A robotics company needs a general-purpose bipedal humanoid robot for homes and warehouses. It works where people work: it walks through ordinary doors, reaches ordinary shelves, carries boxes in both hands and picks up small things with one. Trained staff run it beside other people, so it must stop safely without dropping onto anyone. While its walking is developed it hangs from a workshop hoist, with a separate safety line, and a handler steadies it by hand.

It works indoors, on dry, level floors, from the company's 48 V supply. The lifting points must suit DIN 580 hardware.

The maker is a small robot builder with its own machine shop. At this volume it pays for no moulds or dies, and technicians assemble each robot by hand on a bench.

| Need | Target or limit |
|---|---|
| Volume | 10 a year |
| Standing height, highest point | 1,730 mm, ±10 |
| Doorway passed, arms hanging | 800 mm clear |
| Mass with battery | 70 kg at most |
| Reach, shoulder to fingertip | 800 mm at least |
| Load carried in both hands | 25 kg |
| Object grasped in one hand | 1 kg |
| Walking speed | 1.5 m/s |
| Running time | 5 h, at 300 W mean draw |
| Emergency stop | motive power off within 3 s, with no free fall |
| Lifting points | two; each alone bears four times the robot's weight |
| Handler's push or pull | 200 N |

---

**What 25 kg does to each joint**

My mass sum comes to about 80 kg, not 70, so I size with 80: 18 for each leg, 44 for trunk and arms. With the load, 105 kg stands on the feet.

Height sets the leg: ankle 128 mm above the floor, shin 427, thigh 435, then 148 to the pelvis top and 596 to the highest point. The arm is 310 + 207 + 78 + 172 mm to the knuckles, plus 118 of finger.

| Joint | Worst need, N m | Drive, rated / peak |
|---|---|---|
| Hip roll, one leg | 9.81 × (69 × 0.13 + 18 × 0.27) = 136 | 146 / 200 |
| Hip pitch, trunk and load 250 mm ahead | 69 × 9.81 × 0.25 / 2 = 85 | 94 / 200 |
| Knee at 90°, both legs | 515 N × 0.308 = 159, briefly | 94 / 200 |
| Ankle pitch, weight at the toe | 1,030 N × 0.192 = 198, briefly | 94 / 200 |
| Ankle roll, weight at the sole's edge | 1,030 N × 0.044 = 45 | 62 / 150 |
| Shoulder, arm straight out | 123 N × 0.696 + 31 for the arm = 117 | 114 / 180 |
| Elbow, forearm level | 123 N × 0.386 + 10 = 57 | 62 / 150 |
| Wrist deviation | 123 N × 0.179 + 2 = 24 | 25 / 45 |

**One drive design in three sizes**

| Option at the knee | Result |
|---|---|
| Screw actuator on a 50 mm crank | Over 140° of travel the lever falls to a third at the ends: 159 N m takes 9.3 kN |
| One planetary stage, 8:1 | The motor must give 22 N m; a 108 mm frameless motor gives 2.3 rated and under 6 at its peak |
| Wolfrom gearing, 48:1, inside the joint | 2.3 × 48 × 0.85 = 94 N m, in a gear 22 mm wide; chosen |

The housings are 120, 96 and 70 mm across and serve all 26 limb joints. Hip roll and shoulder hold the largest standing loads, so they get 79.2:1 and 126.3:1. At the knee, 400°/s turns the motor at 3,200 rpm.

A crossed roller bearing carries each output. Hip pitch, knee, ankle pitch and elbow sit in forks, whose second arm rides on a 6805 bearing. Hip yaw, ankle roll and forearm twist bear the most tilt for their size without a fork, so they get two output bearings in a longer nose. Each drive has one encoder on the rotor and one on the output, both read by the board in its rear cover.

**A hip with one centre, and legs that come apart**

Yaw, roll and pitch axes meet at one point. The yaw drive sits above it in the pelvis, the roll drive behind, and the pitch drive lies across the point itself. Stacking them in a row would put levers between the axes.

A one-piece fork can't close over a drive that has a pilot at one end and a bearing at the other. Each fork is therefore two separate arms, bolted to a beam, a collar or a block. The leg beams are 28 × 54 mm, pocketed to a 2 mm web with 4 mm rims. At 200 N m about the knee's axis the rims alone see 200,000 / 5,196 = 38 MPa. Two 6 mm dowels carry the torque at each end.

**A frame inside the covers**

A load-bearing printed shell would save the frame. In a hoist test, though, one side takes 4.0 kN through two M6 screws: 112 MPa of bearing pressure in a 3 mm wall, which nylon can't stand. So two 8 mm side plates, floor, shelf, roof and front plate carry everything, and the covers carry only themselves and small fittings. The 8 mm plate sees 42 MPa.

**Hands that carry on the palm, not the fingertips**

A motor in every joint would need 15 in each hand. One worm gear motor for each finger, with crossed bars that curl the outer joints, needs six, including the thumb's swing. The worm holds without current.

A fingertip presses with about 5 N, so the fingers can't clamp 25 kg. The arms squeeze a box between rubber-faced palms: at friction 0.8 each presses 153 N, which takes 153 × 0.386 = 59 of the arm twist's 62 N m. That leaves only a twentieth against slipping, so a 25 kg box must rest on upturned palms instead, which takes room for the hands beneath it. A load with handles hangs on the hooked fingers instead: 31 N × 24 mm = 0.74 of 0.9 N m each.

**Power, and a stop that doesn't drop the robot**

The bought lithium-ion pack holds 1,550 Wh. Each limb has its own fuse, 40 A for a leg and 20 A for an arm. Above 57 V a chopper sends braking energy into a 4.7 ohm resistor.

Brakes in 26 joints would add mass, and a locked biped still topples. Instead, the stop button has the controller crouch, and two separate relays open two contactors in series about 2 s later.

One cable runs down each limb from drive to drive: 8 mm in the leg, 6 mm in the arm, thinner from the forearm on. A second, 4 mm cable brings each hand its 12 V. It loops outside the joints, bent no tighter than three diameters. The limb's current passes from lead to lead inside each plug's hood, so a drive's socket carries only its own.

**How each family is made at ten a year**

| Pieces | Material | Process, and what it asks |
|---|---|---|
| Limb links, pelvis, palms, phalanges, floor, lifting beam | 7075-T6 | milled; cutter radii in every pocket |
| Collars, side plates, shelf | 6061-T6 | milled |
| Drive housings, shields, covers | 6061-T6 | turned, then drilled and milled |
| Ring nuts, output flanges, rotor shafts | 7075-T6 | turned |
| Encoder stems, magnet holders | brass | turned |
| Roof; front plate, battery door | 7075-T6; 6061-T6 | laser-cut flat, tapped in a jig |
| Covers, plug hoods, battery rails, camera mount | PA12 | powder-printed; large covers split at seams |
| Handle | 6061-T6 | bent soft, then aged |
| Coupling bars; bearing shims | stainless 304; spring steel | laser-cut |
| Soles and pads; chest panel | rubber; acrylic | laser-cut |
| Circuit boards | FR4 | routed |

Motors, gear sets, bearings, battery, computer, cameras, contactors, finger motors and lifting eyes are bought.

**Building it, and getting back in**

1. Build and test the drives.
2. Build each leg on the bench, and clamp both between the pelvis plates.
3. Add floor, side plates, shelf, shoulder drives, roof and lifting beam.
4. Add the front plate with its electronics, then cowl, handle, side covers, cameras and chest.
5. Slide the battery in and close the back.
6. Hang the finished arms.

A drive's board, motor and gears come out of its back without breaking a bond. The battery lies behind the back covers, so it is normally charged in place, from the company's 48 V supply through the charger on its door.

**Check against the brief**

| Target | Verdict |
|---|---|
| Volume, 10 a year | Met: no moulds or dies |
| Height | Met: 1,734 mm with straight legs |
| Doorway, 800 mm | Met: about 640 mm over the wrist cables |
| Mass, 70 kg | Missed: about 80 kg, to be weighed. The joints are sized for that; would the buyer take it, or give up load and running time to save 10 kg? |
| Reach, 800 mm | Met: 885 mm |
| 25 kg in both hands | To be tested, above all the hold on upturned palms. With forearms level the arm joints stay within their ratings; at full stretch the shoulder is 3 N m over, so only briefly |
| 1 kg in one hand | To be tested: 4 × 5 N × 0.8 = 16 N, or 1.6 kg |
| 1.5 m/s | To be tested: 0.65 m steps with 50° of knee swing peak at about 360 of 400°/s |
| 5 h | To be tested: 1,550 / 300 = 5.2 h, using the whole charge; the crouch at 40 V may leave at most 50 Wh of it unused |
| Stop within 3 s | 2 s by design; the crouch is to be tested |
| Lifting points | To be load-tested: at four times 80 kg on one eye the beam sees 313 of 7075-T6's 503 MPa and holds. The DIN 580 M8 eyes' 140 kg is a working rating, and lifting gear must stand at least four times that: 560 kg, against the 320 kg asked |
| Handler, 200 N | Met: even with all of it on one foot, 33 MPa in the handle, which yields at 276, and about 125 in the roof, which yields at 503 |

Weak spots I accept:

- At full load the elbow works within a tenth of its rating; arm twist and wrist would too, if the box were squeezed.
- With the hip pitched to 100°, the yoke meets the front guard, so the controller must limit roll to about 18° there, a limit that the model still lacks.
- With the arm low, the body leaves the shoulder little or no inward roll.

One I don't accept: without brakes, the robot must be crouched or on the hoist before its power goes. So the controller must also crouch it once the pack has stayed below 40 V, or 3.1 V a cell, for a second. A drive board whose supply fails must short its motor through the three lower transistors, held on by a capacitor on the board, so that the joint sinks against its own motor. Neither is in the model yet. Before release, a test on the hoist must show how fast the joints then sink and whether the robot still topples.

design.py (build123d, millimetres) builds the pieces and their assembly, and ends with product, the parts list, where each made piece names the folder of its shop programs. Its other words: bodies: what moves as one, the first standing still; joins: how the copies of a body hold; joints: a tree, each at 0 in the pose drawn; loops: pins that close a linkage; couples: gears, screws, belts and cables; cables: drawn only; order: each copy with the way it comes from, and how far; show: about six seconds of the product at work; yearly: how many are made in a year; spec: the ratings, loads, sizes and flows of such a product; drives: what moves each axis; tools: tool points with their payload; balances: it walks, flies, swims or balances. Part 1 of 5:

FILE: design.py
"""+x is the robot's left, -y is forward. Limb pieces are drawn for the left side, about the centre of their joint."""

import math
from dataclasses import dataclass, replace
from functools import cache

from build123d import *


X, Y, Z = Vector(1, 0, 0), Vector(0, 1, 0), Vector(0, 0, 1)
ORIGIN, HOME = Vector(0, 0, 0), Location()

# ---------------------------------------------------------------- Fits and screws
# Cap screws are class 12.9; every screw and ring nut goes in with medium threadlocker
SLIP = 0.04  # pilots and running fits, on diameter
PRESS = 0.02  # interference, on diameter
BOND = 0.06  # glue line, on diameter
SEAT, JOURNAL = 0.03, 0.01  # thin-ring bearings: the play of the bonded outer ring, the interference of the inner one
LEAD = 0.5  # lead-in chamfer
PITCH = {2: 0.4, 2.5: 0.45, 3: 0.5, 4: 0.7, 5: 0.8, 6: 1, 8: 1.25}
CLEARANCE = {2: 2.4, 2.5: 2.9, 3: 3.4, 4: 4.5, 5: 5.5, 6: 6.6, 8: 9}
COUNTERBORE = {2: 4.4, 2.5: 5.2, 3: 6.5, 4: 8.2, 5: 9.5, 6: 11, 8: 14.5}
HEAD = {2: 3.8, 2.5: 4.5, 3: 5.5, 4: 7, 5: 8.5, 6: 10, 8: 13}  # ISO 4762; the head is as high as the thread is wide
KEY = {2: 1.5, 2.5: 2, 3: 2.5, 4: 3, 5: 4, 6: 5, 8: 6}
ROTOR_BEARING = (12, 21, 5, 14.9)  # 6801: bore, outside, width, inner ring's outside
REAR_BEARING = (15, 24, 5, 17.9)  # 6802
IDLER_BEARING = (25, 37, 7, 28.8)  # 6805
TRUNNION_BEARING = (12, 28, 8, 17.1)  # 6001
STOCK_LENGTHS = (4, 5, 6, 8, 10, 12, 14, 16, 18, 20, 22, 25, 30, 35, 40, 45, 50, 55, 60, 65, 70, 75, 80)


# ---------------------------------------------------------------- Sketch and feature helpers
def outline(*corners):
    """A face in XY through corners (x, y) or (x, y, radius)."""
    face = Face(Wire.make_polygon([c[:2] for c in corners]))
    for x, y, radius in (c for c in corners if len(c) > 2):
        face = face.fillet_2d(radius, [face.vertices().sort_by_distance((x, y, 0))[0]])
    return face if face.normal_at().Z > 0 else -face


def both_sides(*corners):
    """Corners given for the +x half, followed by their mirror images."""
    return (*corners, *((-c[0], *c[1:]) for c in reversed(corners) if c[0]))


def disc(d, x=0, y=0):
    return Face(Wire.make_circle(d / 2, Plane((x, y, 0))))


def panel(x0, x1, y0, y1, radius=0):
    return outline(*((x, y, radius) if radius else (x, y) for x, y in ((x0, y0), (x1, y0), (x1, y1), (x0, y1))))


def blend(radius, *faces):
    """Overlapping faces as one, with a cutter's radius in each inside corner."""
    face = faces[0].fuse(*faces[1:]).clean().faces()[0]
    covered = lambda v: sum(face.is_inside(Vector(v) + p) for p in circle_of(0.4, 36, 3))
    corners = [v for v in face.outer_wire().vertices() if covered(v) > 19]
    return face.fillet_2d(radius, corners) if corners else face


def circle_of(d, count, start=0, z=0):
    return tuple(Vector(d / 2, 0, z).rotate(Axis.Z, start + 360 * k / count) for k in range(count))


def grid(xs, ys, zs):
    return tuple(Vector(x, y, z) for x in xs for y in ys for z in zs)


def along_x(face, x0, x1, mode=Mode.ADD):
    """Extrudes a sketch of (y, z)."""
    return extrude(Plane.YZ.offset(x0) * face, x1 - x0, dir=X, mode=mode)


def along_y(face, y0, y1, mode=Mode.ADD):
    """Extrudes a sketch of (x, z)."""
    return extrude(Plane.XZ.offset(-y0) * face, y1 - y0, dir=Y, mode=mode)


def along_z(face, z0, z1, mode=Mode.ADD):
    """Extrudes a sketch of (x, y)."""
    return extrude(Plane.XY.offset(z0) * face, z1 - z0, dir=Z, mode=mode)


def turned(profile, mode=Mode.ADD):
    """Revolves corners of (diameter, z) about z."""
    return revolve(Plane.XZ * outline(*((d / 2, z) for d, z in profile)), Axis.Z, mode=mode)


def sleeve(bore, d, z0, z1):
    return [(bore, z0), (d, z0), (d, z1), (bore, z1)]


def holes(points, way, *steps, lead=0):
    """Stepped holes into a face that looks along way; each step is (diameter, depth from the face)."""
    corners, top = [(0, 0)], 0
    for d, depth in steps:
        corners += [(d / 2 + lead, 0), (d / 2, -lead)] if lead and not top else [(d / 2, -top)]
        corners.append((d / 2, -depth))
        top = depth
    cutter = Solid.revolve(Plane.XZ * outline(*corners, (0, -top)), 360, Axis.Z)
    add([Plane(p, z_dir=way).location * cutter for p in points], mode=Mode.SUBTRACT)


def thread_depth(m, engaged):
    return round(engaged + 1.5 * PITCH[m] + 0.15, 1)


def tapped(points, way, m, engaged):
    """Blind tapped holes for screws that enter by engaged."""
    thread = thread_depth(m, engaged)
    holes(points, way, (m, thread), (m - PITCH[m], thread + 2 * PITCH[m]))


@dataclass(frozen=True)
class Bolts:
    """A pattern of cap screws: points on the tapped face, the way to the heads, thread, grip and length."""

    points: tuple
    way: Vector
    m: float
    grip: float
    length: float

    def above(self, height):
        return [p + self.way * height for p in self.points]

    def moved(self, at):
        plane = Plane(at)
        return replace(self, points=tuple(plane.from_local_coords(p) for p in self.points), way=plane.from_local_coords(self.way) - plane.origin)

    def clear(self, sunk=0):
        """Clearance holes along the grip, under counterbores of that depth."""
        counterbore = [(COUNTERBORE[self.m], sunk)] if sunk else []
        holes(self.above(self.grip + sunk), self.way, *counterbore, (CLEARANCE[self.m], self.grip + sunk))

    def tap(self, through=0):
        if through:
            holes(self.points, self.way, (self.m, through))
        else:
            tapped(self.points, self.way, self.m, self.length - self.grip)

    def threads(self, depth=0):
        """The tapped holes of a bought unit."""
        depth = depth or self.length - self.grip + 2 * PITCH[self.m]
        return [{"male": False, "d": self.m, "pitch": PITCH[self.m], "from": list(p), "to": list(p - self.way * depth)} for p in self.points]


def stock_length(least):
    return next(n for n in STOCK_LENGTHS if n >= least)


# ---------------------------------------------------------------- Standard parts
@cache
def make_screw(m, length):
    with BuildPart() as screw:
        head, tip = HEAD[m], 0.12 * m
        turned([(0, -length), (m - 2 * tip, -length), (m, tip - length), (m, 0), (head, 0), (head, 0.9 * m), (0.9 * head, m), (0, m)])
        with BuildSketch(Plane.XY.offset(m)):
            RegularPolygon(KEY[m] / 2, 6, major_radius=False)
        extrude(amount=-0.55 * m, mode=Mode.SUBTRACT)
    return screw.part


@cache
def make_ring(bore, d, height):
    """Bearing rings, bushes, seals, magnets and spacers."""
    with BuildPart() as ring:
        turned(sleeve(bore, d, 0, height))
    return ring.part


@cache
def make_disc(d, height):
    with BuildPart() as blank:
        along_z(disc(d), 0, height)
    return blank.part


@cache
def make_dowel(d, length):
    with BuildPart() as dowel:
        Cylinder(d / 2, length, align=(Align.CENTER, Align.CENTER, Align.MIN))
        chamfer(dowel.edges().filter_by(GeomType.CIRCLE), 0.1 * d)
    return dowel.part


@cache
def make_spring_pin(d, length):
    """ISO 8752, as it sits squeezed in its holes."""
    with BuildPart() as pin:
        turned(sleeve(0.6 * d, d, 0, length))
        chamfer(pin.edges().filter_by(GeomType.CIRCLE).group_by(SortBy.RADIUS)[-1], 0.1 * d)
        along_z(panel(0, d, -0.05 * d, 0.05 * d), 0, length, Mode.SUBTRACT)
    return pin.part


def make_inner_ring(bearing):
    bore, _, width, shoulder = bearing
    return make_ring(bore, shoulder, width)


def make_outer_ring(bearing):
    _, d, width, shoulder = bearing
    return make_ring(shoulder + 0.1, d, width)


# ---------------------------------------------------------------- Joint drives, inside
# z runs toward the output from the housing's shoulder, which bolts to a link; the socket looks along +x.
NUT_H, NUT_PITCH, NUT_RELIEF = 5, 0.75, 1.2
NIP = 0.3  # the housing's seat, and the two spigots together, are this much shorter than the bearing, so that nut and bolts clamp its rings
RING_SPIGOT, RING_PLAY = 3, 0.01  # the output ring is centred in the output bearing's bore: length, play on diameter
SHIM_T, SHIM_PLAY = 0.5, 0.2  # between two output bearings; the outer shim is ground to suit its pair, so that neither preloads the other
SEAL_H, SEAL_LEAD = 4, 2  # the flange enters the seal with a cone of this length, and this much thinner
PILOT_H = 1  # of the output flange in its link
SHIELD_T, SHIELD_PLAY, HUB_D = 3, 0.1, 28  # the shield, its play in the housing, and its hub round the two rotor bearings
GEAR_PILOT, GEAR_WEB, GEAR_GAP = 4, 2.5, 0.5
GEAR_DOWEL_L = 8  # four spring pins share the fixed ring's torque, and give to its holes; its pilot centres it
ROTOR_WEB, HOUSING_WALL = 4, 2.5
LAND_POCKET = (9, 34, 7.5, 10)  # between a large drive's mounting screws: width, degrees, depth in the housing and in its link
SHAFT_D, SUN_BORE, SUN_FLAT = 14.5, 10, 4.2
SHAFT_BORE, STEM_D, STEM_SEAT, STEM_BOSS = 5.5, 4, 6, 10
STEM_BUSH = (STEM_D + SLIP, SHAFT_BORE, 4)  # in the rotor's tail, it centres the stem: bore, outside, length
STEM_MAGNET = (6, 2.5)  # the output encoder's solid diametric magnet gives 95 mT at its chip: across, high
STEM_THREAD, STEM_RELIEF = (3, 3.3), (2.3, 1)  # the magnet's holder screws onto the stem: diameter, length
HOLDER_AF, HOLDER_H, HOLDER_GLUE, HOLDER_ROOM = 8, 6, 0.1, 12.5  # the room takes a thin socket wrench
CODE_RING = (20, 28, 2)  # the motor encoder's ring has the motor's 20 poles; it gives 60 mT at its chip and none on the axis: bore, outside, height
COVER_T, COVER_PILOT, O_RING = 3, 2.4, 2  # the pilot squeezes an O-ring by a fifth against the stator
CAP_D, CAP_BORE, CAP_ROOM, CAP_H = 59, 54.5, 9, 11.5
IDLER_GAP = 13  # from the housing's end to the idler bearing
BOARD_D, BOARD_T = 53, 1.6
LUG_D, LUG_CIRCLE = 10, 51  # the board's three seats in the cover
BOARD_BOLTS = Bolts(circle_of(46, 3, 60), Z, 2, BOARD_T, 6)
# Each drive has one XT30(2+2) socket, 15 A and 30 A peak, for its own current; the limb's current passes from lead to lead in the plug's hood.
SOCKET_X, SOCKET_W, SOCKET_H, SOCKET_GAP = (16.5, 30), 15, 5.4, 0.2
PLUG_NOSE, PLUG_BODY, PLUG_CUPS = 5.5, 4.5, 3.5  # in the socket, outside it, and the solder cups
SOCKET_PINS = (grid((18.2,), (-5, 0), (0,)), 1.9), (grid((18.2,), (3.6, 5.6), (0,)), 0.8)  # 48 V and CAN, with their holes
LEG_CABLE_D, CABLE_D, ARM_CABLE_D = 8, 6, 5  # each has a CAN pair and two FEP cores of 4, 1.5 and 1 mm2
HOOD_W, HOOD_END, HOOD_SKIN, HOOD_GRIP, PORT_Y = 23.2, {LEG_CABLE_D: 50, CABLE_D: 47}, 0.75, 5, 5.5
CATCH_X, LATCH_ROOT, LATCH, BARB = 22.5, 39, (1.6, 3), 0.8  # the hood's two latches hook behind the cover's window: thick, high
PLUG_STROKE, CLAMP_NIP = 11, 0.2
WINDING_H, STATOR_KEY = 2.8, 4.4
MOTOR_X, PHASE_PITCH, MOTOR_SOCKET = -17, 12, (5, 29, 5.5)  # the stator's row of pins plugs through the board into this strip
PHASE_PINS, THERMISTOR_PINS = grid((MOTOR_X,), (PHASE_PITCH, 0, -PHASE_PITCH), (0,)), grid((MOTOR_X,), (PHASE_PITCH / 2, -PHASE_PITCH / 2), (0,))
MOTOR_PINS, PIN_PLAY = ((PHASE_PINS, 2), (THERMISTOR_PINS, 0.8)), 0.4
BRIDGE_X, BRIDGE_W, MOSFET_H, GAP_PAD_T = (-13.8, -7.8), 35, 1, 1.3  # the six transistors shed their heat through a pad into a boss of the cover


@dataclass(frozen=True)
class Gearing:
    """A Wolfrom set: the sun drives stepped planets, whose large steps roll in the fixed ring and whose small steps turn the output ring."""

    name: str
    modules: tuple  # of the large and the small step
    teeth: tuple  # sun, large step, fixed ring, small step, output ring
    rated: float  # N m at the joint
    peak: float
    speed: float  # degrees a second
    planets: int = 4

    pitch_d = property(lambda self: [n * self.modules[k > 2] for k, n in enumerate(self.teeth)])
    carrier_ratio = property(lambda self: 1 + self.teeth[2] / self.teeth[0])
    ratio = property(lambda self: round(self.carrier_ratio / (1 - self.teeth[2] * self.teeth[3] / (self.teeth[1] * self.teeth[4])), 1))


@dataclass(frozen=True)
class Drive:
    name: str
    d: float  # housing
    nose_d: float
    nose_h: float
    wall: float  # front wall
    length: float  # shoulder to the cover
    bearing: tuple  # crossed roller: bore, outside, width, inner ring's outside
    pilot: float  # of the output flange
    hub_d: float  # of a link on the output
    nut_d: float
    seal: tuple  # bore, outside, as fitted; the two larger ones are made to order
    mount: tuple  # thread, bolt circle
    output: tuple  # thread, bolt circle, count
    dowel_d: float
    centre_m: float
    gear: tuple  # outside, width, thread, bolt circle
    stator: tuple  # outside, bore, stack
    cover_m: float
    gearing: Gearing
    cable_d: float
    bearing_type: str
    watts: float
    grams: tuple  # stator, rotor, gear set, output bearing
    rows: int = 1  # output bearings
    rise: float = 0  # of the nose above its link
    own: tuple = ("", ())  # a variant's name, and the pieces that it doesn't share with its size

    top = property(lambda self: self.nose_h + self.rise)
    race_top = property(lambda self: self.top - NUT_H)
    race_foot = property(lambda self: self.race_top - self.rows * (self.bearing[2] + SHIM_T) + SHIM_T)
    spigot_z = property(lambda self: self.race_foot + RING_SPIGOT)  # the output ring's end
    link_z = property(lambda self: self.top + 2)
    face_z = property(lambda self: self.link_z + PILOT_H)
    web_z = property(lambda self: -self.wall - GEAR_GAP - GEAR_WEB)  # the underside of the output ring's web
    shield_z = property(lambda self: -self.wall - self.gear[1])
    planet_z = property(lambda self: self.shield_z + 3 * GEAR_GAP)
    step_z = property(lambda self: (self.planet_z + self.web_z - GEAR_GAP) / 2)  # where the planets' steps part, and the sun ends
    shield_d = property(lambda self: self.stator[0] - 2)
    end_z = property(lambda self: -self.length)
    stack_z = property(lambda self: self.end_z + 4)
    hub_z = property(lambda self: self.stack_z + ROTOR_WEB + 1)  # the end of the shield's hub
    board_z = property(lambda self: self.end_z - COVER_T)
    sensor_z = property(lambda self: self.end_z + 1)  # the face of both encoder magnets
    idler_z = property(lambda self: self.end_z - IDLER_GAP)
    fork = property(lambda self: (self.link_z - self.idler_z) / 2)  # half the gap of a fork round the drive
    seat = property(lambda self: self.fork - self.link_z)  # from the fork's middle to the shoulder
    cover_circle = property(lambda self: (self.d + self.stator[0]) / 2)
    gear_dowel_d = property(lambda self: math.ceil(self.gear[2]))

    def piece(self, part):
        return f"{self.own[0] if part in self.own[1] else self.name} {part}"

    def mount_bolts(self):
        m, circle = self.mount
        grip = self.nose_h - m - 0.5
        return Bolts(circle_of(circle, 6, 30), Z, m, grip, stock_length(grip + 1.6 * m))

    def output_bolts(self, grip):
        """Through a link of that grip and the flange, into the output ring."""
        m, circle, count = self.output
        grip += self.link_z - self.spigot_z
        return Bolts(circle_of(circle, count, 180 / count, self.spigot_z), Z, m, grip, stock_length(grip + m))

    def centre_bolt(self):
        length = max(n for n in STOCK_LENGTHS if n < self.face_z - self.spigot_z)
        return Bolts((Z * self.spigot_z,), Z, self.centre_m, length - self.centre_m, length)

    def gear_bolts(self):
        _, width, m, circle = self.gear
        return Bolts(circle_of(circle, 4, 45, -self.wall), -Z, m, width + SHIELD_T, stock_length(width + SHIELD_T + 1.2 * m))

    def cover_bolts(self):
        return Bolts(circle_of(self.cover_circle, 4, 45, self.end_z), -Z, self.cover_m, COVER_T, 8)

    def gear_dowels(self):
        return circle_of(self.gear[3], 4, 0, -self.wall)

    def dowel_at(self, z):
        return Vector(self.output[1] / 2, 0, z)


# The three motors give 2.3, 1.1 and 0.31 N m rated; the gears pass 80 to 85% of it, and the board limits the peak to what their teeth bear:
# the case-hardened roots endure 860 MPa, and see 430 at most at the rated torque and 800 at the peak.
LARGE = Drive("Large", 120, 92, 15, 10, 60, (60, 76, 8, 67), 50, 54, 82, (65, 72), (5, 106), (6, 36, 6), 5, 5, (96, 22, 4, 87), (108, 78, 12), 3,
              Gearing("Large", (0.8, 0.8), (22, 36, 94, 30, 88), 94, 200, 400), LEG_CABLE_D, "RA6008", 520, (400, 83, 620, 90))
MEDIUM = Drive("Medium", 96, 75, 12, 8, 48, (50, 66, 8, 57), 40, 48, 68, (55, 62), (4, 86), (5, 29, 6), 4, 4, (76, 17, 3, 69), (85, 60, 10), 2.5,
               Gearing("Medium", (0.8, 0.8), (22, 23, 68, 21, 66), 62, 150, 240, planets=5), CABLE_D, "RA5008", 300, (220, 52, 310, 80))
SMALL = Drive("Small", 70, 52, 9, 9, 44, (25, 41, 8, 33), 28, 38, 45, (30, 37), (3, 61), (4, 18, 4), 3, 3, (56, 14, 2.5, 51), (60, 38, 9), 2.5,
              Gearing("Small", (0.5, 0.6), (30, 24, 78, 19, 64), 25, 45, 235), CABLE_D, "RB2508", 140, (110, 28, 130, 50))
GEARS = ("ring gear", "output ring", "planet carrier", "sun gear")
# Hip roll and shoulder hold the largest standing loads, and are geared lower; the shoulder's teeth are half as wide again, in a longer housing.
HIP_ROLL = replace(LARGE, gearing=Gearing("Hip roll", (0.8, 0.8), (20, 36, 92, 32, 88), 146, 200, 240), own=("Hip roll", GEARS))
SHOULDER = replace(MEDIUM, length=54, gear=(76, 23, 3, 69), gearing=Gearing("Shoulder", (0.8, 0.8), (23, 22, 67, 21, 66), 114, 180, 125, planets=5), grams=(220, 52, 410, 80),
                   own=("Shoulder", (*GEARS, "housing", "rotor shaft", "encoder stem")))
# Hip yaw, ankle roll and forearm twist have no fork: two bearings in a longer nose take their tilt, 475 and 105 N m standing.
STANCE = replace(MEDIUM, bearing=(40, 65, 10, 52), rows=2, rise=12, seal=(50, 58), cable_d=LEG_CABLE_D, bearing_type="RB4010", grams=(*MEDIUM.grams[:3], 150),
                 own=("Stance", ("housing", "ring nut", "output flange", "output bearing", "lip seal", "output ring", "inner shim", "outer shim")))
TWIST = replace(SMALL, rows=2, rise=8, own=("Twist", ("housing", "output flange", "output ring", "inner shim", "outer shim")))
DOWEL_OUT = 4  # how far the clocking dowel stands out of the flange, each way


def housing_grooves(drive):
    """The wall is thinned from inside on both sides of the shield's seat: diameter, from, to."""
    d = drive.d - 2 * HOUSING_WALL
    grooves = (d, -drive.wall - GEAR_PILOT - 0.5, drive.shield_z + 0.5), (d, drive.shield_z - SHIELD_T - 0.5, drive.stack_z + drive.stator[2] + 1.5)
    return [groove for groove in grooves if groove[1] - groove[2] >= 3]


def housing_profile(drive):
    race, gear, stator, ledge = drive.bearing[1], drive.gear[0], drive.stator[0] + SLIP, drive.race_top - NIP
    relief, step, bore = drive.nut_d + 0.4, drive.stack_z + drive.stator[2], drive.shield_d + SLIP
    grooves = [corner for d, top, foot in housing_grooves(drive) for corner in ((bore, top), (d, top), (d, foot), (bore, foot))]
    return [(stator + 2 * LEAD, drive.end_z), (drive.d - 2 * LEAD, drive.end_z), (drive.d, drive.end_z + LEAD), (drive.d, -LEAD), (drive.d - 2 * LEAD, 0),
            (drive.nose_d - SLIP, 0), (drive.nose_d - SLIP, drive.top - LEAD), (drive.nose_d - SLIP - 2 * LEAD, drive.top), (drive.nut_d, drive.top),
            (drive.nut_d, ledge + NUT_RELIEF), (relief, ledge + NUT_RELIEF), (relief, ledge), (race + 0.6, ledge),
            (race, ledge - 0.3), (race, drive.race_foot), (race - 4, drive.race_foot), (race - 4, -drive.wall), (gear + SLIP, -drive.wall),
            (gear + SLIP, -drive.wall - GEAR_PILOT), (bore, -drive.wall - GEAR_PILOT), *grooves, (bore, step), (stator, step), (stator, drive.end_z + LEAD)]


def cut_land_pockets(seat, depth, angles):
    width, span = LAND_POCKET[:2]
    for a in angles:
        arc = Edge.make_circle(LARGE.mount[1] / 2, start_angle=a - span / 2, end_angle=a + span / 2)
        extrude(seat * Face(Wire([arc]).offset_2d(width / 2)), abs(depth), dir=seat.z_dir * math.copysign(1, depth), mode=Mode.SUBTRACT)


@cache
def make_housing(drive):
    with BuildPart() as housing:
        turned(housing_profile(drive))
        for bolts in (drive.mount_bolts(), drive.gear_bolts(), drive.cover_bolts()):
            bolts.tap()
        holes(drive.gear_dowels(), -Z, (drive.gear_dowel_d, GEAR_DOWEL_L / 2 + 0.5))
        r = drive.stator[0] / 2
        along_z(panel(-r - STATOR_KEY / 2, 5 - r, -STATOR_KEY / 2, STATOR_KEY / 2, 2.1), drive.end_z, drive.stack_z + STATOR_KEY + 0.5, Mode.SUBTRACT)  # for the stator's key
        if drive.d == LARGE.d:
            cut_land_pockets(Plane.XY, -LAND_POCKET[2], range(0, 360, 60))
    return housing.part


def nut_profile(drive):
    bore = drive.seal[1]
    return [(bore, 0), (drive.nut_d - 2 * LEAD, 0), (drive.nut_d, LEAD), (drive.nut_d, NUT_H - LEAD), (drive.nut_d - 2 * LEAD, NUT_H), (bore + 0.6, NUT_H), (bore, NUT_H - 0.3)]


@cache
def make_ring_nut(drive):
    """Clamps the output bearing's outer ring and carries the lip seal."""
    with BuildPart() as nut:
        turned(nut_profile(drive))
        land = (drive.nut_d - drive.seal[1]) / 2
        holes(circle_of(drive.nut_d - land - 0.4, 4, 0, NUT_H), Z, (2.2 if land > 4 else 1.2, 2.5))  # for a pin spanner
    return nut.part


def flange_profile(drive):
    spigot, head, pilot, foot = drive.bearing[0], drive.seal[0], drive.pilot - SLIP, drive.spigot_z + NIP
    return [(0, foot), (spigot - 2 * LEAD, foot), (spigot, foot + LEAD), (spigot, drive.race_top), (head - SEAL_LEAD, drive.race_top), (head, drive.race_top + SEAL_LEAD),
            (head, drive.top + LEAD), (head - 2 * LEAD, drive.top + 2 * LEAD), (pilot, drive.top + 2 * LEAD), (pilot, drive.face_z - 0.3), (pilot - 0.6, drive.face_z), (0, drive.face_z)]


@cache
def make_output_flange(drive):
    with BuildPart() as flange:
        turned(flange_profile(drive))
        height, centre = drive.face_z - drive.spigot_z, drive.centre_bolt()
        drive.output_bolts(PILOT_H).clear()
        centre.clear(height - centre.grip)
        holes([drive.dowel_at(drive.face_z)], Z, (drive.dowel_d - PRESS, height))
    return flange.part


def shim_sizes(drive, outer):
    """Bore and outside; each shim stays clear of the other ring."""
    bore, d, _, shoulder = drive.bearing
    return (shoulder + 3, d - SHIM_PLAY) if outer else (bore + SHIM_PLAY, shoulder - 2)


def make_shim(drive, outer):
    return make_ring(*shim_sizes(drive, outer), SHIM_T)


def shield_profile(drive):
    d, t, end, width = drive.shield_d + SLIP - SHIELD_PLAY, SHIELD_T, drive.hub_z - drive.shield_z, ROTOR_BEARING[2]
    front, rear = ROTOR_BEARING[1] + SEAT, REAR_BEARING[1] + SEAT
    return [(front + 2 * LEAD, 0), (front, -LEAD), (front, -width), (front - 2, -width), (front - 2, end + width), (rear, end + width), (rear, end + LEAD), (rear + 2 * LEAD, end),
            (HUB_D - 2 * LEAD, end), (HUB_D, end + LEAD), (HUB_D, -t), (d, -t), (d, -LEAD), (d - 2 * LEAD, 0)]


@cache
def make_shield(drive):
    """The wall between gears and motor; its hub reaches into the rotor, with a bearing at each end."""
    with BuildPart() as shield:
        turned(shield_profile(drive))
        drive.gear_bolts().moved(Pos(Z=-drive.shield_z)).clear()
    return shield.part


def rotor_bore(drive):
    return drive.stator[1] - 9


def bush_z(drive):
    return drive.sensor_z + HOLDER_H + 1


def shaft_profile(drive):
    journal, rear, width = ROTOR_BEARING[0] + JOURNAL, REAR_BEARING[0] + JOURNAL, ROTOR_BEARING[2]
    tip, shoulder, rim, sun = drive.step_z, drive.shield_z - width, rotor_bore(drive) - BOND, SUN_BORE - SLIP
    front, back, tail, spigot = drive.stack_z + ROTOR_WEB, drive.stack_z, drive.sensor_z + 0.5, CODE_RING[0] - BOND
    return [(SHAFT_BORE, tip), (sun - 2 * LEAD, tip), (sun, tip - LEAD), (sun, drive.shield_z + 0.3), (journal - 0.6, drive.shield_z + 0.3), (journal, drive.shield_z),
            (journal, shoulder), (SHAFT_D, shoulder), (SHAFT_D, drive.hub_z + width + LEAD), (rear, drive.hub_z + width), (rear, drive.hub_z), (rear + 2.5, drive.hub_z), (rear + 2.5, front),
            (rim - 2 * LEAD, front), (rim, front - LEAD), (rim, back), (rim + 3, back), (rim + 3, back - 1), (spigot, back - 1), (spigot, tail + 0.3), (spigot - 0.6, tail),
            (HOLDER_ROOM, tail), (HOLDER_ROOM, bush_z(drive)), (SHAFT_BORE, bush_z(drive))]


@cache
def make_rotor_shaft(drive):
    with BuildPart() as shaft:
        turned(shaft_profile(drive))
        along_z(panel(-SHAFT_D, SHAFT_D, SUN_FLAT, SHAFT_D), drive.shield_z + 0.3, 0, Mode.SUBTRACT)
    return shaft.part


def stem_profile(drive):
    (m, length), (neck, relief), shoulder, top = STEM_THREAD, STEM_RELIEF, drive.sensor_z + HOLDER_H, drive.step_z + GEAR_GAP + STEM_SEAT
    tip = shoulder - length
    return [(0, tip), (m - 0.6, tip), (m, tip + 0.3), (m, shoulder - relief), (neck, shoulder - relief), (neck, shoulder), (STEM_D, shoulder), (STEM_D, top), (0, top)]


@cache
def make_encoder_stem(drive):
    """Brings the output's angle through the hollow rotor to the board."""
    with BuildPart() as stem:
        turned(stem_profile(drive))
    return stem.part


@cache
def make_magnet_holder():
    """Carries the output encoder's magnet; once it is screwed off the stem, rotor and shield can be drawn out."""
    with BuildPart() as holder:
        with BuildSketch():
            RegularPolygon(HOLDER_AF / 2, 6, major_radius=False)
        extrude(amount=HOLDER_H)
        holes([ORIGIN], -Z, (STEM_MAGNET[0] + HOLDER_GLUE, STEM_MAGNET[1]), (STEM_THREAD[0], HOLDER_H))
    return holder.part


def cover_profile(drive, idler):
    pilot, (bore, _, width, shoulder) = drive.stator[0], IDLER_BEARING
    end, bore = -IDLER_GAP - width, bore + JOURNAL
    back = [(shoulder, -CAP_H), (shoulder, -IDLER_GAP), (bore, -IDLER_GAP), (bore, end + LEAD), (bore - 2 * LEAD, end), (0, end)] if idler else [(0, -CAP_H)]
    return [(0, 0), (pilot - 4, 0), (pilot - 4, COVER_PILOT), (pilot - 0.6, COVER_PILOT), (pilot, COVER_PILOT - 0.3), (pilot, 0), (drive.d, 0), (drive.d, LEAD - COVER_T),
            (drive.d - 2 * LEAD, -COVER_T), (CAP_D, -COVER_T), (CAP_D, 1 - CAP_H), (CAP_D - 2, -CAP_H), *back]


def cover_room():
    """For the board's parts: round, but for the board's three seats and the two catches of the plug's hood."""
    seats = [disc(LUG_D, p.X, p.Y) for p in circle_of(LUG_CIRCLE, 3, 60)]
    room = disc(CAP_BORE).cut(*seats, panel(CATCH_X, CAP_D, -CAP_D, CAP_D)).faces()[0]
    return room.fillet_2d(2.2, [v for v in room.vertices() if abs(Vector(v).length - CAP_BORE / 2) < 0.01 and v.X < CATCH_X + 1])


def bridge_outline():
    return panel(*BRIDGE_X, -BRIDGE_W / 2, BRIDGE_W / 2, 1)


BOSS_Z = -COVER_T - MOSFET_H - GAP_PAD_T


@cache
def make_cover(drive, idler=False):
    """Clamps the stator, and holds and cools the drive board; its window guides and latches the plug's hood. In a fork it also carries the idler bearing."""
    with BuildPart() as cover:
        turned(cover_profile(drive, idler))
        along_z(disc(CAP_BORE + 1), -COVER_T, COVER_PILOT, Mode.SUBTRACT)
        along_z(cover_room(), -CAP_ROOM, -COVER_T, Mode.SUBTRACT)
        along_z(panel(SOCKET_X[0], SOCKET_X[1] + SOCKET_GAP, -HOOD_W / 2 - SOCKET_GAP, HOOD_W / 2 + SOCKET_GAP, 2.2), -CAP_ROOM, COVER_PILOT, Mode.SUBTRACT)
        along_z(bridge_outline(), -CAP_ROOM, BOSS_Z)
        BOARD_BOLTS.moved(Pos(Z=-COVER_T)).tap()
        drive.cover_bolts().moved(Pos(Z=drive.length)).clear()
    return cover.part


@cache
def make_gap_pad():
    """As it lies squeezed."""
    with BuildPart() as pad:
        along_z(bridge_outline(), BOSS_Z, BOSS_Z + GAP_PAD_T)
    return pad.part


@cache
def make_o_ring(drive):
    with BuildPart() as ring:
        Torus((drive.stator[0] - O_RING) / 2, O_RING / 2)
    return ring.part


def lead_z(cable_d):
    """The leads' height over the board."""
    return cable_d / 2 + HOOD_SKIN


@cache
def make_plug_hood(cable_d):
    """Drawn on the board, like the socket. Both leads are drawn through its end, spliced to the plug and potted. Its two prongs take their pull and
    bending into the cover's window; it clicks in without a tool, and lets go when the latches are squeezed."""
    with BuildPart() as hood:
        (thick, high), mouth, end, w, top = LATCH, SOCKET_X[1], HOOD_END[cable_d], HOOD_W / 2, 2 * lead_z(cable_d)
        inner, body, hook, roof = SOCKET_W / 2 + SOCKET_GAP, w - thick - BARB - 0.3, CATCH_X - SOCKET_GAP, CAP_ROOM - COVER_T - SOCKET_GAP
        along_z(outline((mouth, -body), (LATCH_ROOT, -body), (LATCH_ROOT, -w), (end, -w, 2), (end, w, 2), (LATCH_ROOT, w), (LATCH_ROOT, body), (mouth, body)), 0, top)
        for s in (1, -1):
            side = lambda *corners: outline(*((x, s * y) for x, y in corners))
            along_z(side((CATCH_X, inner), (mouth, inner), (mouth, body), (CATCH_X, body)), 0, roof)
            along_z(side((CATCH_X, inner), (mouth + 1, inner), (mouth + 1, w), (CATCH_X + 1, w), (CATCH_X, w - 1)), high + 0.5, roof)
            along_z(side((LATCH_ROOT, w - thick), (LATCH_ROOT, w), (hook, w), (hook, w + BARB), (hook - 0.5, w + BARB), (hook - 3, w - 0.6), (hook - 3, w - thick)), 0, high)
            holes([Vector(end, s * PORT_Y, top / 2)], X, (cable_d - CLAMP_NIP, HOOD_GRIP + 1))
        along_z(panel(mouth, LATCH_ROOT + 1, -SOCKET_W / 2 - 0.1, SOCKET_W / 2 + 0.1), 0, SOCKET_H + 0.1, Mode.SUBTRACT)
        along_z(panel(LATCH_ROOT + 1, end - HOOD_GRIP, 1.5 - w, w - 1.5), 0, top - 1, Mode.SUBTRACT)
    return hood.part


@cache
def make_drive_board():
    """Parts on +z; both encoder chips look at their magnets from below."""
    with BuildPart() as board:
        along_z(disc(BOARD_D), 0, BOARD_T)
        holes(BOARD_BOLTS.above(BOARD_T), Z, (2.2, BOARD_T))
        for pins, d in SOCKET_PINS:
            holes(pins, -Z, (d, BOARD_T))
        for pins, d in MOTOR_PINS:
            holes(pins, -Z, (d + PIN_PLAY, BOARD_T))
    return board.part


def plug_nose(gap=0):
    """The keyed section of an XT30(2+2)."""
    w, low, high = SOCKET_W / 2 - 0.7 + gap, 0.7 - gap, SOCKET_H - 0.7 + gap
    return outline((-w, low), (w - 1, low), (w, low + 1), (w, high - 1), (w - 1, high), (-w, high))


@cache
def make_socket():
    """XT30(2+2), angled. Its contacts aren't drawn"""
    with BuildPart() as socket:
        along_z(panel(*SOCKET_X, -SOCKET_W / 2, SOCKET_W / 2), 0, SOCKET_H)
        along_x(plug_nose(0.05), SOCKET_X[1] - PLUG_NOSE - 0.3, SOCKET_X[1], Mode.SUBTRACT)
    return socket.part


@cache
def make_plug():
    """XT30(2+2), with a solder cup for each core."""
    with BuildPart() as plug:
        mouth = SOCKET_X[1]
        along_z(panel(mouth, mouth + PLUG_BODY, -SOCKET_W / 2, SOCKET_W / 2), 0, SOCKET_H)
        along_x(plug_nose(), mouth - PLUG_NOSE, mouth)
        for pins, d in SOCKET_PINS:
            for p in pins:
                along_x(disc(1.5 * d, p.Y, SOCKET_H / 2), mouth + PLUG_BODY, mouth + PLUG_BODY + PLUG_CUPS)
    return plug.part


@cache
def make_motor_socket():
    with BuildPart() as strip:
        w, length, h = MOTOR_SOCKET
        along_z(panel(MOTOR_X - w / 2, MOTOR_X + w / 2, -length / 2, length / 2, 1), 0, h)
        for pins, d in MOTOR_PINS:
            holes(pins, -Z, (d + SLIP, h), lead=0.3)
    return strip.part


@cache
def make_stator(drive):
    """It slides into the housing on thermal paste. A key takes its torque, and turns the row of pins on its moulded arm toward the board's socket."""
    d, bore, stack = drive.stator
    with BuildPart() as stator:
        turned(sleeve(bore, d, 0, stack))
        turned(sleeve(bore + 3, d - 5, -WINDING_H, stack + 2))  # end windings
        arm = disc(d - 6).intersect(panel(-d, MOTOR_X + 1.8, -MOTOR_SOCKET[1] / 2, MOTOR_SOCKET[1] / 2)).faces()[0]
        along_z(arm, -WINDING_H - 0.3, -WINDING_H + 1.2)
        for pins, pin_d in MOTOR_PINS:
            for p in pins:
                along_z(disc(pin_d, p.X, p.Y), drive.board_z - drive.stack_z - MOTOR_SOCKET[2] + 0.5, -WINDING_H)
        along_z(panel(-d / 2 - STATOR_KEY / 2 + 0.2, 4 - d / 2, 0.1 - STATOR_KEY / 2, STATOR_KEY / 2 - 0.1, 2), 0, STATOR_KEY)
    return stator.part


def make_rotor(drive):
    return make_ring(rotor_bore(drive), drive.stator[1] - 1, drive.stator[2])


# The gears are drawn plain, just clear of their pitch circles
MESH_GAP = 0.3


def gear_bore(drive):
    return drive.gear[3] - 2 * drive.gear[2] - 0.5


@cache
def make_ring_gear(drive):
    """The fixed ring; its barrel stands round the output ring."""
    with BuildPart() as gear:
        (d, _, _, circle), bolts = drive.gear, drive.gear_bolts()
        turned(sleeve(gear_bore(drive), d, -drive.wall - GEAR_PILOT + 1, -drive.wall))
        along_z(blend(2, disc(circle - 2), *(disc(d - circle - 0.2, p.X, p.Y) for p in bolts.points)), drive.shield_z, -drive.wall)
        holes([Z * -drive.wall], Z, (gear_bore(drive), -drive.wall - drive.step_z), (drive.gearing.pitch_d[2] + MESH_GAP, drive.gear[1]))
        bolts.clear()
        holes(drive.gear_dowels(), Z, (drive.gear_dowel_d, GEAR_DOWEL_L / 2 + 0.5))
    return gear.part


def output_threads(drive):
    return drive.output_bolts(0).threads(drive.spigot_z - drive.web_z) + drive.centre_bolt().threads()


@cache
def make_output_ring(drive):
    """Its hub enters the output bearing's inner ring and bears on it; its boss holds the encoder stem."""
    with BuildPart() as ring:
        d, bore, hub, top, foot = gear_bore(drive) - GEAR_GAP, drive.gearing.pitch_d[4] + MESH_GAP, drive.seal[0], -drive.wall - GEAR_GAP, drive.step_z + GEAR_GAP
        spigot, end = drive.bearing[0] - RING_PLAY, drive.spigot_z
        turned([(0, foot), (STEM_BOSS, foot), (STEM_BOSS, drive.web_z), (bore, drive.web_z), (bore, foot), (d, foot), (d, top), (hub, top), (hub, drive.race_foot),
                (spigot, drive.race_foot), (spigot, end - LEAD), (spigot - 2 * LEAD, end), (0, end)])
        drive.output_bolts(0).tap(end - drive.web_z)
        drive.centre_bolt().tap(drive.centre_m + 2 * PITCH[drive.centre_m])
        holes([Z * foot], -Z, (STEM_D + BOND, STEM_SEAT))
        holes([drive.dowel_at(end)], Z, (drive.dowel_d + PRESS, 2 * DOWEL_OUT))
    return ring.part


@cache
def make_planet_carrier(drive):
    """It runs free. The planets turn on their pins; here they are one with the carrier"""
    with BuildPart() as carrier:
        sun, large, _, small, _ = drive.gearing.pitch_d
        turned(sleeve(sun + 4, sun + large + 8, drive.shield_z + GEAR_GAP, drive.planet_z))
        for p in circle_of(sun + large, drive.gearing.planets):
            along_z(disc(large - MESH_GAP, p.X, p.Y), drive.planet_z, drive.step_z)
            along_z(disc(small - MESH_GAP, p.X, p.Y), drive.step_z, drive.web_z - GEAR_GAP)
    return carrier.part


@cache
def make_sun_gear(drive):
    with BuildPart() as gear:
        along_z(disc(drive.gearing.pitch_d[0] - MESH_GAP).cut(disc(SUN_BORE).cut(panel(-SHAFT_D, SHAFT_D, SUN_FLAT + SLIP, SHAFT_D))), drive.shield_z + 0.3, drive.step_z)
    return gear.part


def dowel_length(drive):
    return stock_length(drive.face_z - drive.spigot_z + 2 * DOWEL_OUT)


def cut_seat(drive, seat, lead=LEAD):
    """In a link that holds a housing: the bore for its nose and the sunk mounting holes."""
    holes([seat.origin], -seat.z_dir, (drive.nose_d, drive.nose_h), lead=lead)
    bolts = drive.mount_bolts().moved(seat.location)
    bolts.clear(drive.nose_h - bolts.grip)


def cut_hub(drive, hub, grip, sunk=0):
    """In a link on an output: the pilot recess, dowel hole and bolt holes."""
    face = hub.from_local_coords(Z * drive.link_z)
    holes([face], -hub.z_dir, (drive.pilot, PILOT_H), (CLEARANCE[drive.centre_m], grip + sunk), lead=0.3)
    holes([hub.from_local_coords(drive.dowel_at(drive.face_z))], -hub.z_dir, (drive.dowel_d + PRESS, DOWEL_OUT + 1))
    bolts = drive.output_bolts(grip).moved(hub.location)
    replace(bolts, points=tuple(bolts.above(bolts.grip - grip)), grip=grip).clear(sunk)


def cut_idler(point, way, bearing=IDLER_BEARING):
    """A blind bearing seat, relieved under the inner ring."""
    _, d, width, shoulder = bearing
    holes([point], way, (d + SEAT, width), ((d + shoulder) / 2, width + 0.8), lead=LEAD)


def across(drive, x_dir, at=ORIGIN):
    """The plane of a drive that lies along x in the middle of a fork."""
    return Plane(at + X * drive.seat, x_dir=x_dir, z_dir=X)


# The ribbed collar that holds a medium drive in upper arm, ankle and shoulder
COLLAR_D, COLLAR_Z, RIB_D = 102, -54, 11
CABLE_SLOT, RIM_D, RIM_H = 25, 112, 5
HOLLOW_DOWEL = (4.3, 6, 10)  # round the screws that carry the foot: bore, outside, length
RIB_CIRCLE, RIBS = 107, 8
COLLAR_BOLTS = Bolts(circle_of(RIB_CIRCLE, RIBS, 180 / RIBS, COLLAR_Z), Z, 4, MEDIUM.nose_h - COLLAR_Z, 75)
SIDE_RIBS = tuple(p for p in COLLAR_BOLTS.points if abs(p.Y) > abs(p.X))


@cache
def make_collar():
    with BuildPart() as collar:
        along_z(blend(6.2, disc(COLLAR_D), *(disc(RIB_D, p.X, p.Y) for p in COLLAR_BOLTS.points)), COLLAR_Z, MEDIUM.nose_h)  # room for a long cutter
        along_z(blend(4.2, disc(RIM_D), *(disc(RIB_D, p.X, p.Y) for p in COLLAR_BOLTS.points)), COLLAR_Z, COLLAR_Z + RIM_H)
        holes([Z * COLLAR_Z], -Z, (MEDIUM.d + 1, -COLLAR_Z), lead=LEAD)
        along_z(panel(0, COLLAR_D, -CABLE_SLOT / 2, CABLE_SLOT / 2), COLLAR_Z, COLLAR_Z + 7, Mode.SUBTRACT)
        cut_seat(MEDIUM, Plane.XY)
        COLLAR_BOLTS.clear()
        holes(COLLAR_BOLTS.points, -Z, (CLEARANCE[COLLAR_BOLTS.m] + 1, 40))  # wider from behind, so that neither drill goes deep
        holes(SIDE_RIBS, -Z, (HOLLOW_DOWEL[1] + PRESS, HOLLOW_DOWEL[2] / 2 + 1))
    return collar.part


# ---------------------------------------------------------------- Pelvis and legs
HIP_X, HIP_DROP = 130, 148  # the hip's centre, from the middle of the pelvis band's top
THIGH, SHIN, ANKLE_H = 435, 427, 128
BAND_D, BAND_H, TONGUE_W = 128, 55, 80
PELVIS_PLATE_W, PELVIS_PLATE_T, PELVIS_LIP, FLOOR_Z = 80, 12, 4, 50
TONGUE_H = 49  # what lies between the plates' two lips
YAW_Z = STANCE.top - BAND_H
YAW_SEAT = Plane(Z * YAW_Z, x_dir=X.rotate(Axis.Z, 60), z_dir=-Z)
PELVIS_BOLTS = Bolts(grid((-20, 20), (-TONGUE_W / 2,), (-41, -14)), -Y, 6, 5.5, 18)
FLOOR_BOLTS = Bolts(grid((-28, 0, 28), (-(TONGUE_W + PELVIS_PLATE_T - PELVIS_LIP) / 2,), (FLOOR_Z,)), Z, 6, 3.5, 16)

HIP_TOP = HIP_DROP + YAW_Z - STANCE.link_z  # the yaw output, above the hip's centre
ARM_T, ARM_GRIP = 14, 7.5  # links on a large drive: thickness, and what is left under a sunk head
ROLL_Y, PAD_T = 78, 11  # the roll output behind the hip's centre; the carrier's pads
YAW_HUB = Plane(Z * (HIP_DROP + YAW_Z), x_dir=Y, z_dir=-Z)
ROLL_SEAT = Plane(Y * (ROLL_Y + LARGE.link_z), x_dir=Z, z_dir=-Y)
ROLL_HUB = Plane(ROLL_SEAT.origin, x_dir=X, z_dir=-Y)
ROLL_RING_Y = ROLL_SEAT.origin.Y - LARGE.nose_h
HIP_SEAT, FORK_HUB = across(LARGE, -Z), across(LARGE, Z)
GUARD_W, GUARD_FRONT, GUARD_BACK, GUARD_STEP = 58, -92, -74, -58
HIP_PLATE_W = 84
ROLL_RING_BOLTS = Bolts(grid((-34, 34), (ROLL_RING_Y,), (HIP_TOP - 21, HIP_TOP - 7)), Y, 6, 8.5, 20)
RING_DOWEL, RING_DOWELS = (6, 12), grid((-25, 25), (ROLL_RING_Y,), (HIP_TOP - 14,))  # they carry the roll drive's torque from the ring into the hip plate
GUARD_BOLTS = Bolts(grid((-14, 14), (GUARD_STEP + 9,), (HIP_TOP - ARM_T,)), Z, 6, ARM_GRIP, 18)
TRUNNION_Y, TRUNNION_L = GUARD_BACK + 2, 20
TRUNNION_END = TRUNNION_Y + PAD_T - TRUNNION_L  # pin and pad are flush behind, pin and bearing in front, clear of the seat's floor

BEAM_W, BEAM_DEPTH, BEAM_WEB, BEAM_RIB = 28, 54, 2, 4
KNEE_Y, CHEEK_Y, CHEEK_TOP = 5, 22, 130  # the knee lies behind the beam's middle, so that it folds to 140 degrees

SHIN_X = 27  # the shin stands outboard of the thigh
BEAM_END = LARGE.d / 2 + 1
YOKE_TOP, YOKE_END = -115, -158
FORK_TOP, FORK_END = -66, -118
HOOP_W, HOOP_D, CHEEK_FLOOR = 21, 126, 14
HOOP_HOLE_D, HOOP_HOLES = 6, [Y.rotate(Axis.X, a) for a in (20, 160)]  # through the hoop's rim: the ways that they look
KNEE_AT = Vector(0, KNEE_Y, -THIGH)
ANKLE_AT = Vector(SHIN_X, -2 * KNEE_Y, -SHIN)
KNEE_SEAT = across(LARGE, Z)
YOKE_BOLTS = Bolts(grid((BEAM_W / 2,), (-14, 14), (-126, -147)), -X, 6, BEAM_W + 7, 45)
CHEEK_BOLTS = Bolts(grid((BEAM_W / 2,), (-12, 12), (80, 118)), -X, 6, BEAM_W + 14, 55)
FORK_BOLTS = Bolts(grid((SHIN_X - BEAM_W / 2,), (-12, 12), (-79, -105)), X, 6, BEAM_W + 11.5, 50)

# Two dowels in the beam locate each splice and carry its torque
SPLICE_DOWEL = (6, 45)
YOKE_DOWELS, CHEEK_DOWELS, FORK_DOWELS = grid((0,), (-19, 19), (-136.5,)), grid((0,), (0,), (76, 121)), grid((SHIN_X,), (0,), (-75, -109))

CLIP, CLIP_FOOT = (16, 12), 1.5  # cable clips on the beams' backs: width, length
THIGH_CLIPS = grid((0,), (BEAM_DEPTH / 2,), (-175, -230))
SHIN_CLIPS = grid((SHIN_X,), (BEAM_DEPTH / 2 - KNEE_Y,), (-185, -245))

ANKLE_REACH = 82  # from the pitch axis to the roll drive's collar
ANKLE_SEAT = Plane(Y * (COLLAR_Z - ANKLE_REACH), x_dir=Z, z_dir=-Y)
ANKLE_BOLTS = replace(COLLAR_BOLTS, points=SIDE_RIBS, length=80).moved(ANKLE_SEAT.location)
POST_Y, POST_T, POST_GRIP = ANKLE_SEAT.origin.Y - STANCE.link_z, 24, 18
POST_HOLE, POST_HAUNCH, RIB_END, RIB_H = (10.5, -56), (7, -40), -22, (24, 10)  # across and height; behind the hole, and where it starts; at root and end
POST_ROUND, PLINTH = 3, (5, 7)  # of its front edges; the step along each side: wide, high
TOE_Y, HEEL_Y, FOOT_W, FOOT_T, FOOT_LEDGE, SOLE_T = -192, 36, 88, 13, 5, 6
FOOT_TOP = SOLE_T + FOOT_T - ANKLE_H
FOOT_BOLTS = Bolts(grid((-13, 13), (-152, -60), (FOOT_TOP,)), -Z, 6, 6.5, 14)  # short, so that the rear holes end inside the rib


@cache
def make_pelvis_cup():
    """Holds the yaw drive; the tongues of both cups meet between the pelvis plates."""
    with BuildPart() as cup:
        along_z(blend(10, disc(BAND_D), panel(-HIP_X, 0, -TONGUE_W / 2, TONGUE_W / 2)), -BAND_H, 0)
        holes([ORIGIN], Z, (BAND_D - 6, -YAW_Z), lead=LEAD)
        turned(sleeve(STANCE.d + 4, BAND_D - 6, -BAND_H, YAW_Z - 4), Mode.SUBTRACT)
        holes([Z * -BAND_H], -Z, (BAND_D - 6, STANCE.rise))
        along_z(panel(4 - HIP_X, -BAND_D / 2 - 1, -22, 22, 9), -BAND_H, 0, Mode.SUBTRACT)
        along_z(panel(42 - HIP_X, -BAND_D / 2 - 1, 4 - TONGUE_W / 2, TONGUE_W / 2 - 4, 9), -BAND_H, 0, Mode.SUBTRACT)
        for s in (1, -1):
            rebate = panel(-2 * HIP_X, PELVIS_PLATE_W / 2 + 1 - HIP_X, *sorted((s * (TONGUE_W / 2 - PELVIS_LIP - SLIP), s * TONGUE_W)), 4.2)
            along_z(rebate, -BAND_H, -TONGUE_H, Mode.SUBTRACT)
        cut_seat(STANCE, YAW_SEAT)
        own = replace(PELVIS_BOLTS, points=tuple(p for p in PELVIS_BOLTS.points if p.X > 0))
        own.moved(Pos(X=-HIP_X)).tap()
        tapped([Vector(p.X - HIP_X, -p.Y, p.Z) for p in own.points], Y, own.m, own.length - own.grip)
    return cup.part


@cache
def make_pelvis_plate():
    with BuildPart() as plate:
        inner = -TONGUE_W / 2
        along_y(panel(-PELVIS_PLATE_W / 2, PELVIS_PLATE_W / 2, -BAND_H, FLOOR_Z, 3), inner - PELVIS_PLATE_T, inner + PELVIS_LIP)
        along_y(panel(-HIP_X, HIP_X, -TONGUE_H - SLIP, SLIP), inner, 0, Mode.SUBTRACT)
        for s in (1, -1):
            along_y(panel(*sorted((s * (PELVIS_PLATE_W / 2 - 4), s * HIP_X)), -BAND_H - 1, -1), inner, 0, Mode.SUBTRACT)  # the lower lip ends short of the rebate's corner
        along_y(panel(5 - PELVIS_PLATE_W / 2, PELVIS_PLATE_W / 2 - 5, 5, FLOOR_Z - 19, 4.2), inner - PELVIS_PLATE_T + 4, 0, Mode.SUBTRACT)
        PELVIS_BOLTS.clear(PELVIS_PLATE_T - PELVIS_BOLTS.grip)
        face = inner - PELVIS_PLATE_T
        along_y(panel(-2.5, 2.5, -BAND_H - 1, 4, 2.2), face, face + 1, Mode.SUBTRACT)  # the groove down its middle
        holes([Vector(math.copysign(31, p.X), face, p.Z) for p in PELVIS_BOLTS.points], -Y, (4.5, PELVIS_PLATE_T))
        FLOOR_BOLTS.tap()
    return plate.part


@cache
def make_hip_plate():
    """On the yaw output; it carries the roll ring behind and the guard in front."""
    with BuildPart() as plate:
        under = HIP_TOP - ARM_T
        along_z(outline(*both_sides((GUARD_W / 2, GUARD_STEP), (GUARD_W / 2, -40, 30), (HIP_PLATE_W / 2, 0, 30), (HIP_PLATE_W / 2, ROLL_RING_Y))), under - ARM_T, HIP_TOP)
        along_z(panel(-HIP_PLATE_W, HIP_PLATE_W, GUARD_STEP - 1, ROLL_RING_Y - 20), 0, under, Mode.SUBTRACT)
        cut_hub(STANCE, YAW_HUB, ARM_GRIP, ARM_T - ARM_GRIP)
        GUARD_BOLTS.clear(ARM_T - GUARD_BOLTS.grip)
        ROLL_RING_BOLTS.tap()
        holes(RING_DOWELS, Y, (RING_DOWEL[0] - PRESS, RING_DOWEL[1] / 2 + 0.5))
    return plate.part


@cache
def make_roll_ring():
    with BuildPart() as ring:
        along_y(blend(10, disc(LARGE.d), panel(-HIP_PLATE_W / 2, HIP_PLATE_W / 2, 0, HIP_TOP, 6)), ROLL_RING_Y, ROLL_SEAT.origin.Y)
        cut_seat(LARGE, ROLL_SEAT)
        cut_land_pockets(ROLL_SEAT, LAND_POCKET[3], range(60, 360, 60))
        ROLL_RING_BOLTS.clear(LARGE.nose_h - ROLL_RING_BOLTS.grip)
        holes(RING_DOWELS, -Y, (RING_DOWEL[0] + PRESS, RING_DOWEL[1] / 2 + 1))
    return ring.part


@cache
def make_hip_guard():
    """The rounded front of the hip; it carries the roll axis' second bearing."""
    with BuildPart() as guard:
        under = HIP_TOP - ARM_T
        along_x(outline((GUARD_STEP, HIP_TOP), (GUARD_FRONT, HIP_TOP, 33), (GUARD_FRONT, -32, 12), (GUARD_BACK, -32), (GUARD_BACK, under - 18, 16), (GUARD_STEP + 17, under - 18),
                        (GUARD_STEP + 17, under), (GUARD_STEP, under)), -GUARD_W / 2, GUARD_W / 2)
        rim = [e for e in guard.edges() if e.bounding_box().size.X < 0.01 and (e.center().Y < GUARD_BACK - 0.1 or e.center().Z > HIP_TOP - 0.1)]
        fillet(rim, 6)
        along_y(panel(6 - GUARD_W / 2, GUARD_W / 2 - 6, 20, under - 22, 8.5), GUARD_FRONT + 4, 0, Mode.SUBTRACT)
        cut_idler(Y * GUARD_BACK, Y, TRUNNION_BEARING)
        holes([Vector(0, GUARD_BACK, -22)], Y, (4.5, GUARD_BACK - GUARD_FRONT))
        GUARD_BOLTS.tap()
    return guard.part


@cache
def make_hip_carrier():
    """On the roll output; it holds the pitch drive."""
    with BuildPart() as carrier:
        half, outer = LARGE.hub_d / 2 + 1, LARGE.seat + LARGE.nose_h
        along_x(blend(10, disc(LARGE.d), panel(TRUNNION_Y, ROLL_Y, -half, half)), LARGE.seat, outer)
        pad = outline((LARGE.seat, -half), (LARGE.seat, half), (-half, half, 16), (-half, -half, 16))
        along_y(pad, ROLL_Y - PAD_T, ROLL_Y)
        along_y(pad, TRUNNION_Y, TRUNNION_Y + PAD_T)
        cut_seat(LARGE, HIP_SEAT, lead=0)
        cut_hub(LARGE, ROLL_HUB, PAD_T)
        holes([Y * ROLL_Y], Y, (TRUNNION_BEARING[0] + 1, PAD_T))  # the pin's hole is reamed through this, in line with the pilot
        holes([Y * TRUNNION_Y], -Y, (TRUNNION_BEARING[0] - PRESS, PAD_T))
        holes([Vector(p.X, TRUNNION_Y, p.Z) for p in LARGE.output_bolts(0).moved(ROLL_HUB.location).points], -Y, (COUNTERBORE[6], PAD_T))  # for the driver
    return carrier.part


def cut_dowel_seats(points, side):
    """For the ends of a splice's dowels, in the piece on that side of the beam."""
    d, length = SPLICE_DOWEL
    holes([p + X * side * BEAM_W / 2 for p in points], X * -side, (d + PRESS, (length - BEAM_W) / 2 + 1))


def cut_dowel_holes(points):
    holes([p + X * BEAM_W / 2 for p in points], X, (SPLICE_DOWEL[0] - PRESS, BEAM_W))


def cut_fork_end(drive, driven, grip, thickness, hub=None):
    """The end of a fork's arm: bolted to the output, or riding on the idler bearing."""
    if driven:
        cut_hub(drive, hub or across(drive, Z), grip, thickness - grip)
    else:
        cut_idler(X * -drive.fork, X)


@cache
def make_yoke_half(driven):
    with BuildPart() as yoke:
        s, r, inner, outer = 1 if driven else -1, LARGE.hub_d / 2, LARGE.fork, LARGE.fork + ARM_T
        corners = ((inner, r), (inner, -100, 12), (BEAM_W / 2 + 12, YOKE_TOP, 12), (BEAM_W / 2, YOKE_TOP), (BEAM_W / 2, YOKE_END), (BEAM_W / 2 + 12, YOKE_END), (outer, -112, 30), (outer, r))
        along_y(outline(*((s * c[0], *c[1:]) for c in corners)), -r, r)
        slant = lambda e: s * e.center().X > outer - 3 or s * e.center().X > BEAM_W and e.center().Z < YOKE_TOP - 5
        fillet([e for e in yoke.edges() if e.bounding_box().size.Y < 0.01 and e.center().Z < r - 1 and slant(e)], 5)
        along_x(panel(-r, r, 0, r).cut(disc(2 * r)), -outer, outer, Mode.SUBTRACT)
        along_x(panel(8 - r, r - 8, -86, -r - 8, 9), *sorted((s * inner, s * (inner + 7))), Mode.SUBTRACT)
        cut_fork_end(LARGE, driven, ARM_GRIP, ARM_T)
        YOKE_BOLTS.tap() if driven else YOKE_BOLTS.clear(outer)
        cut_dowel_seats(YOKE_DOWELS, s)
    return yoke.part


def cheek_window(z=0, y=BEAM_DEPTH / 2 - BEAM_RIB):
    """Lightens a beam or cheek between the rows of screws."""
    return panel(-y, y, z + 88, z + 110, 4.2)
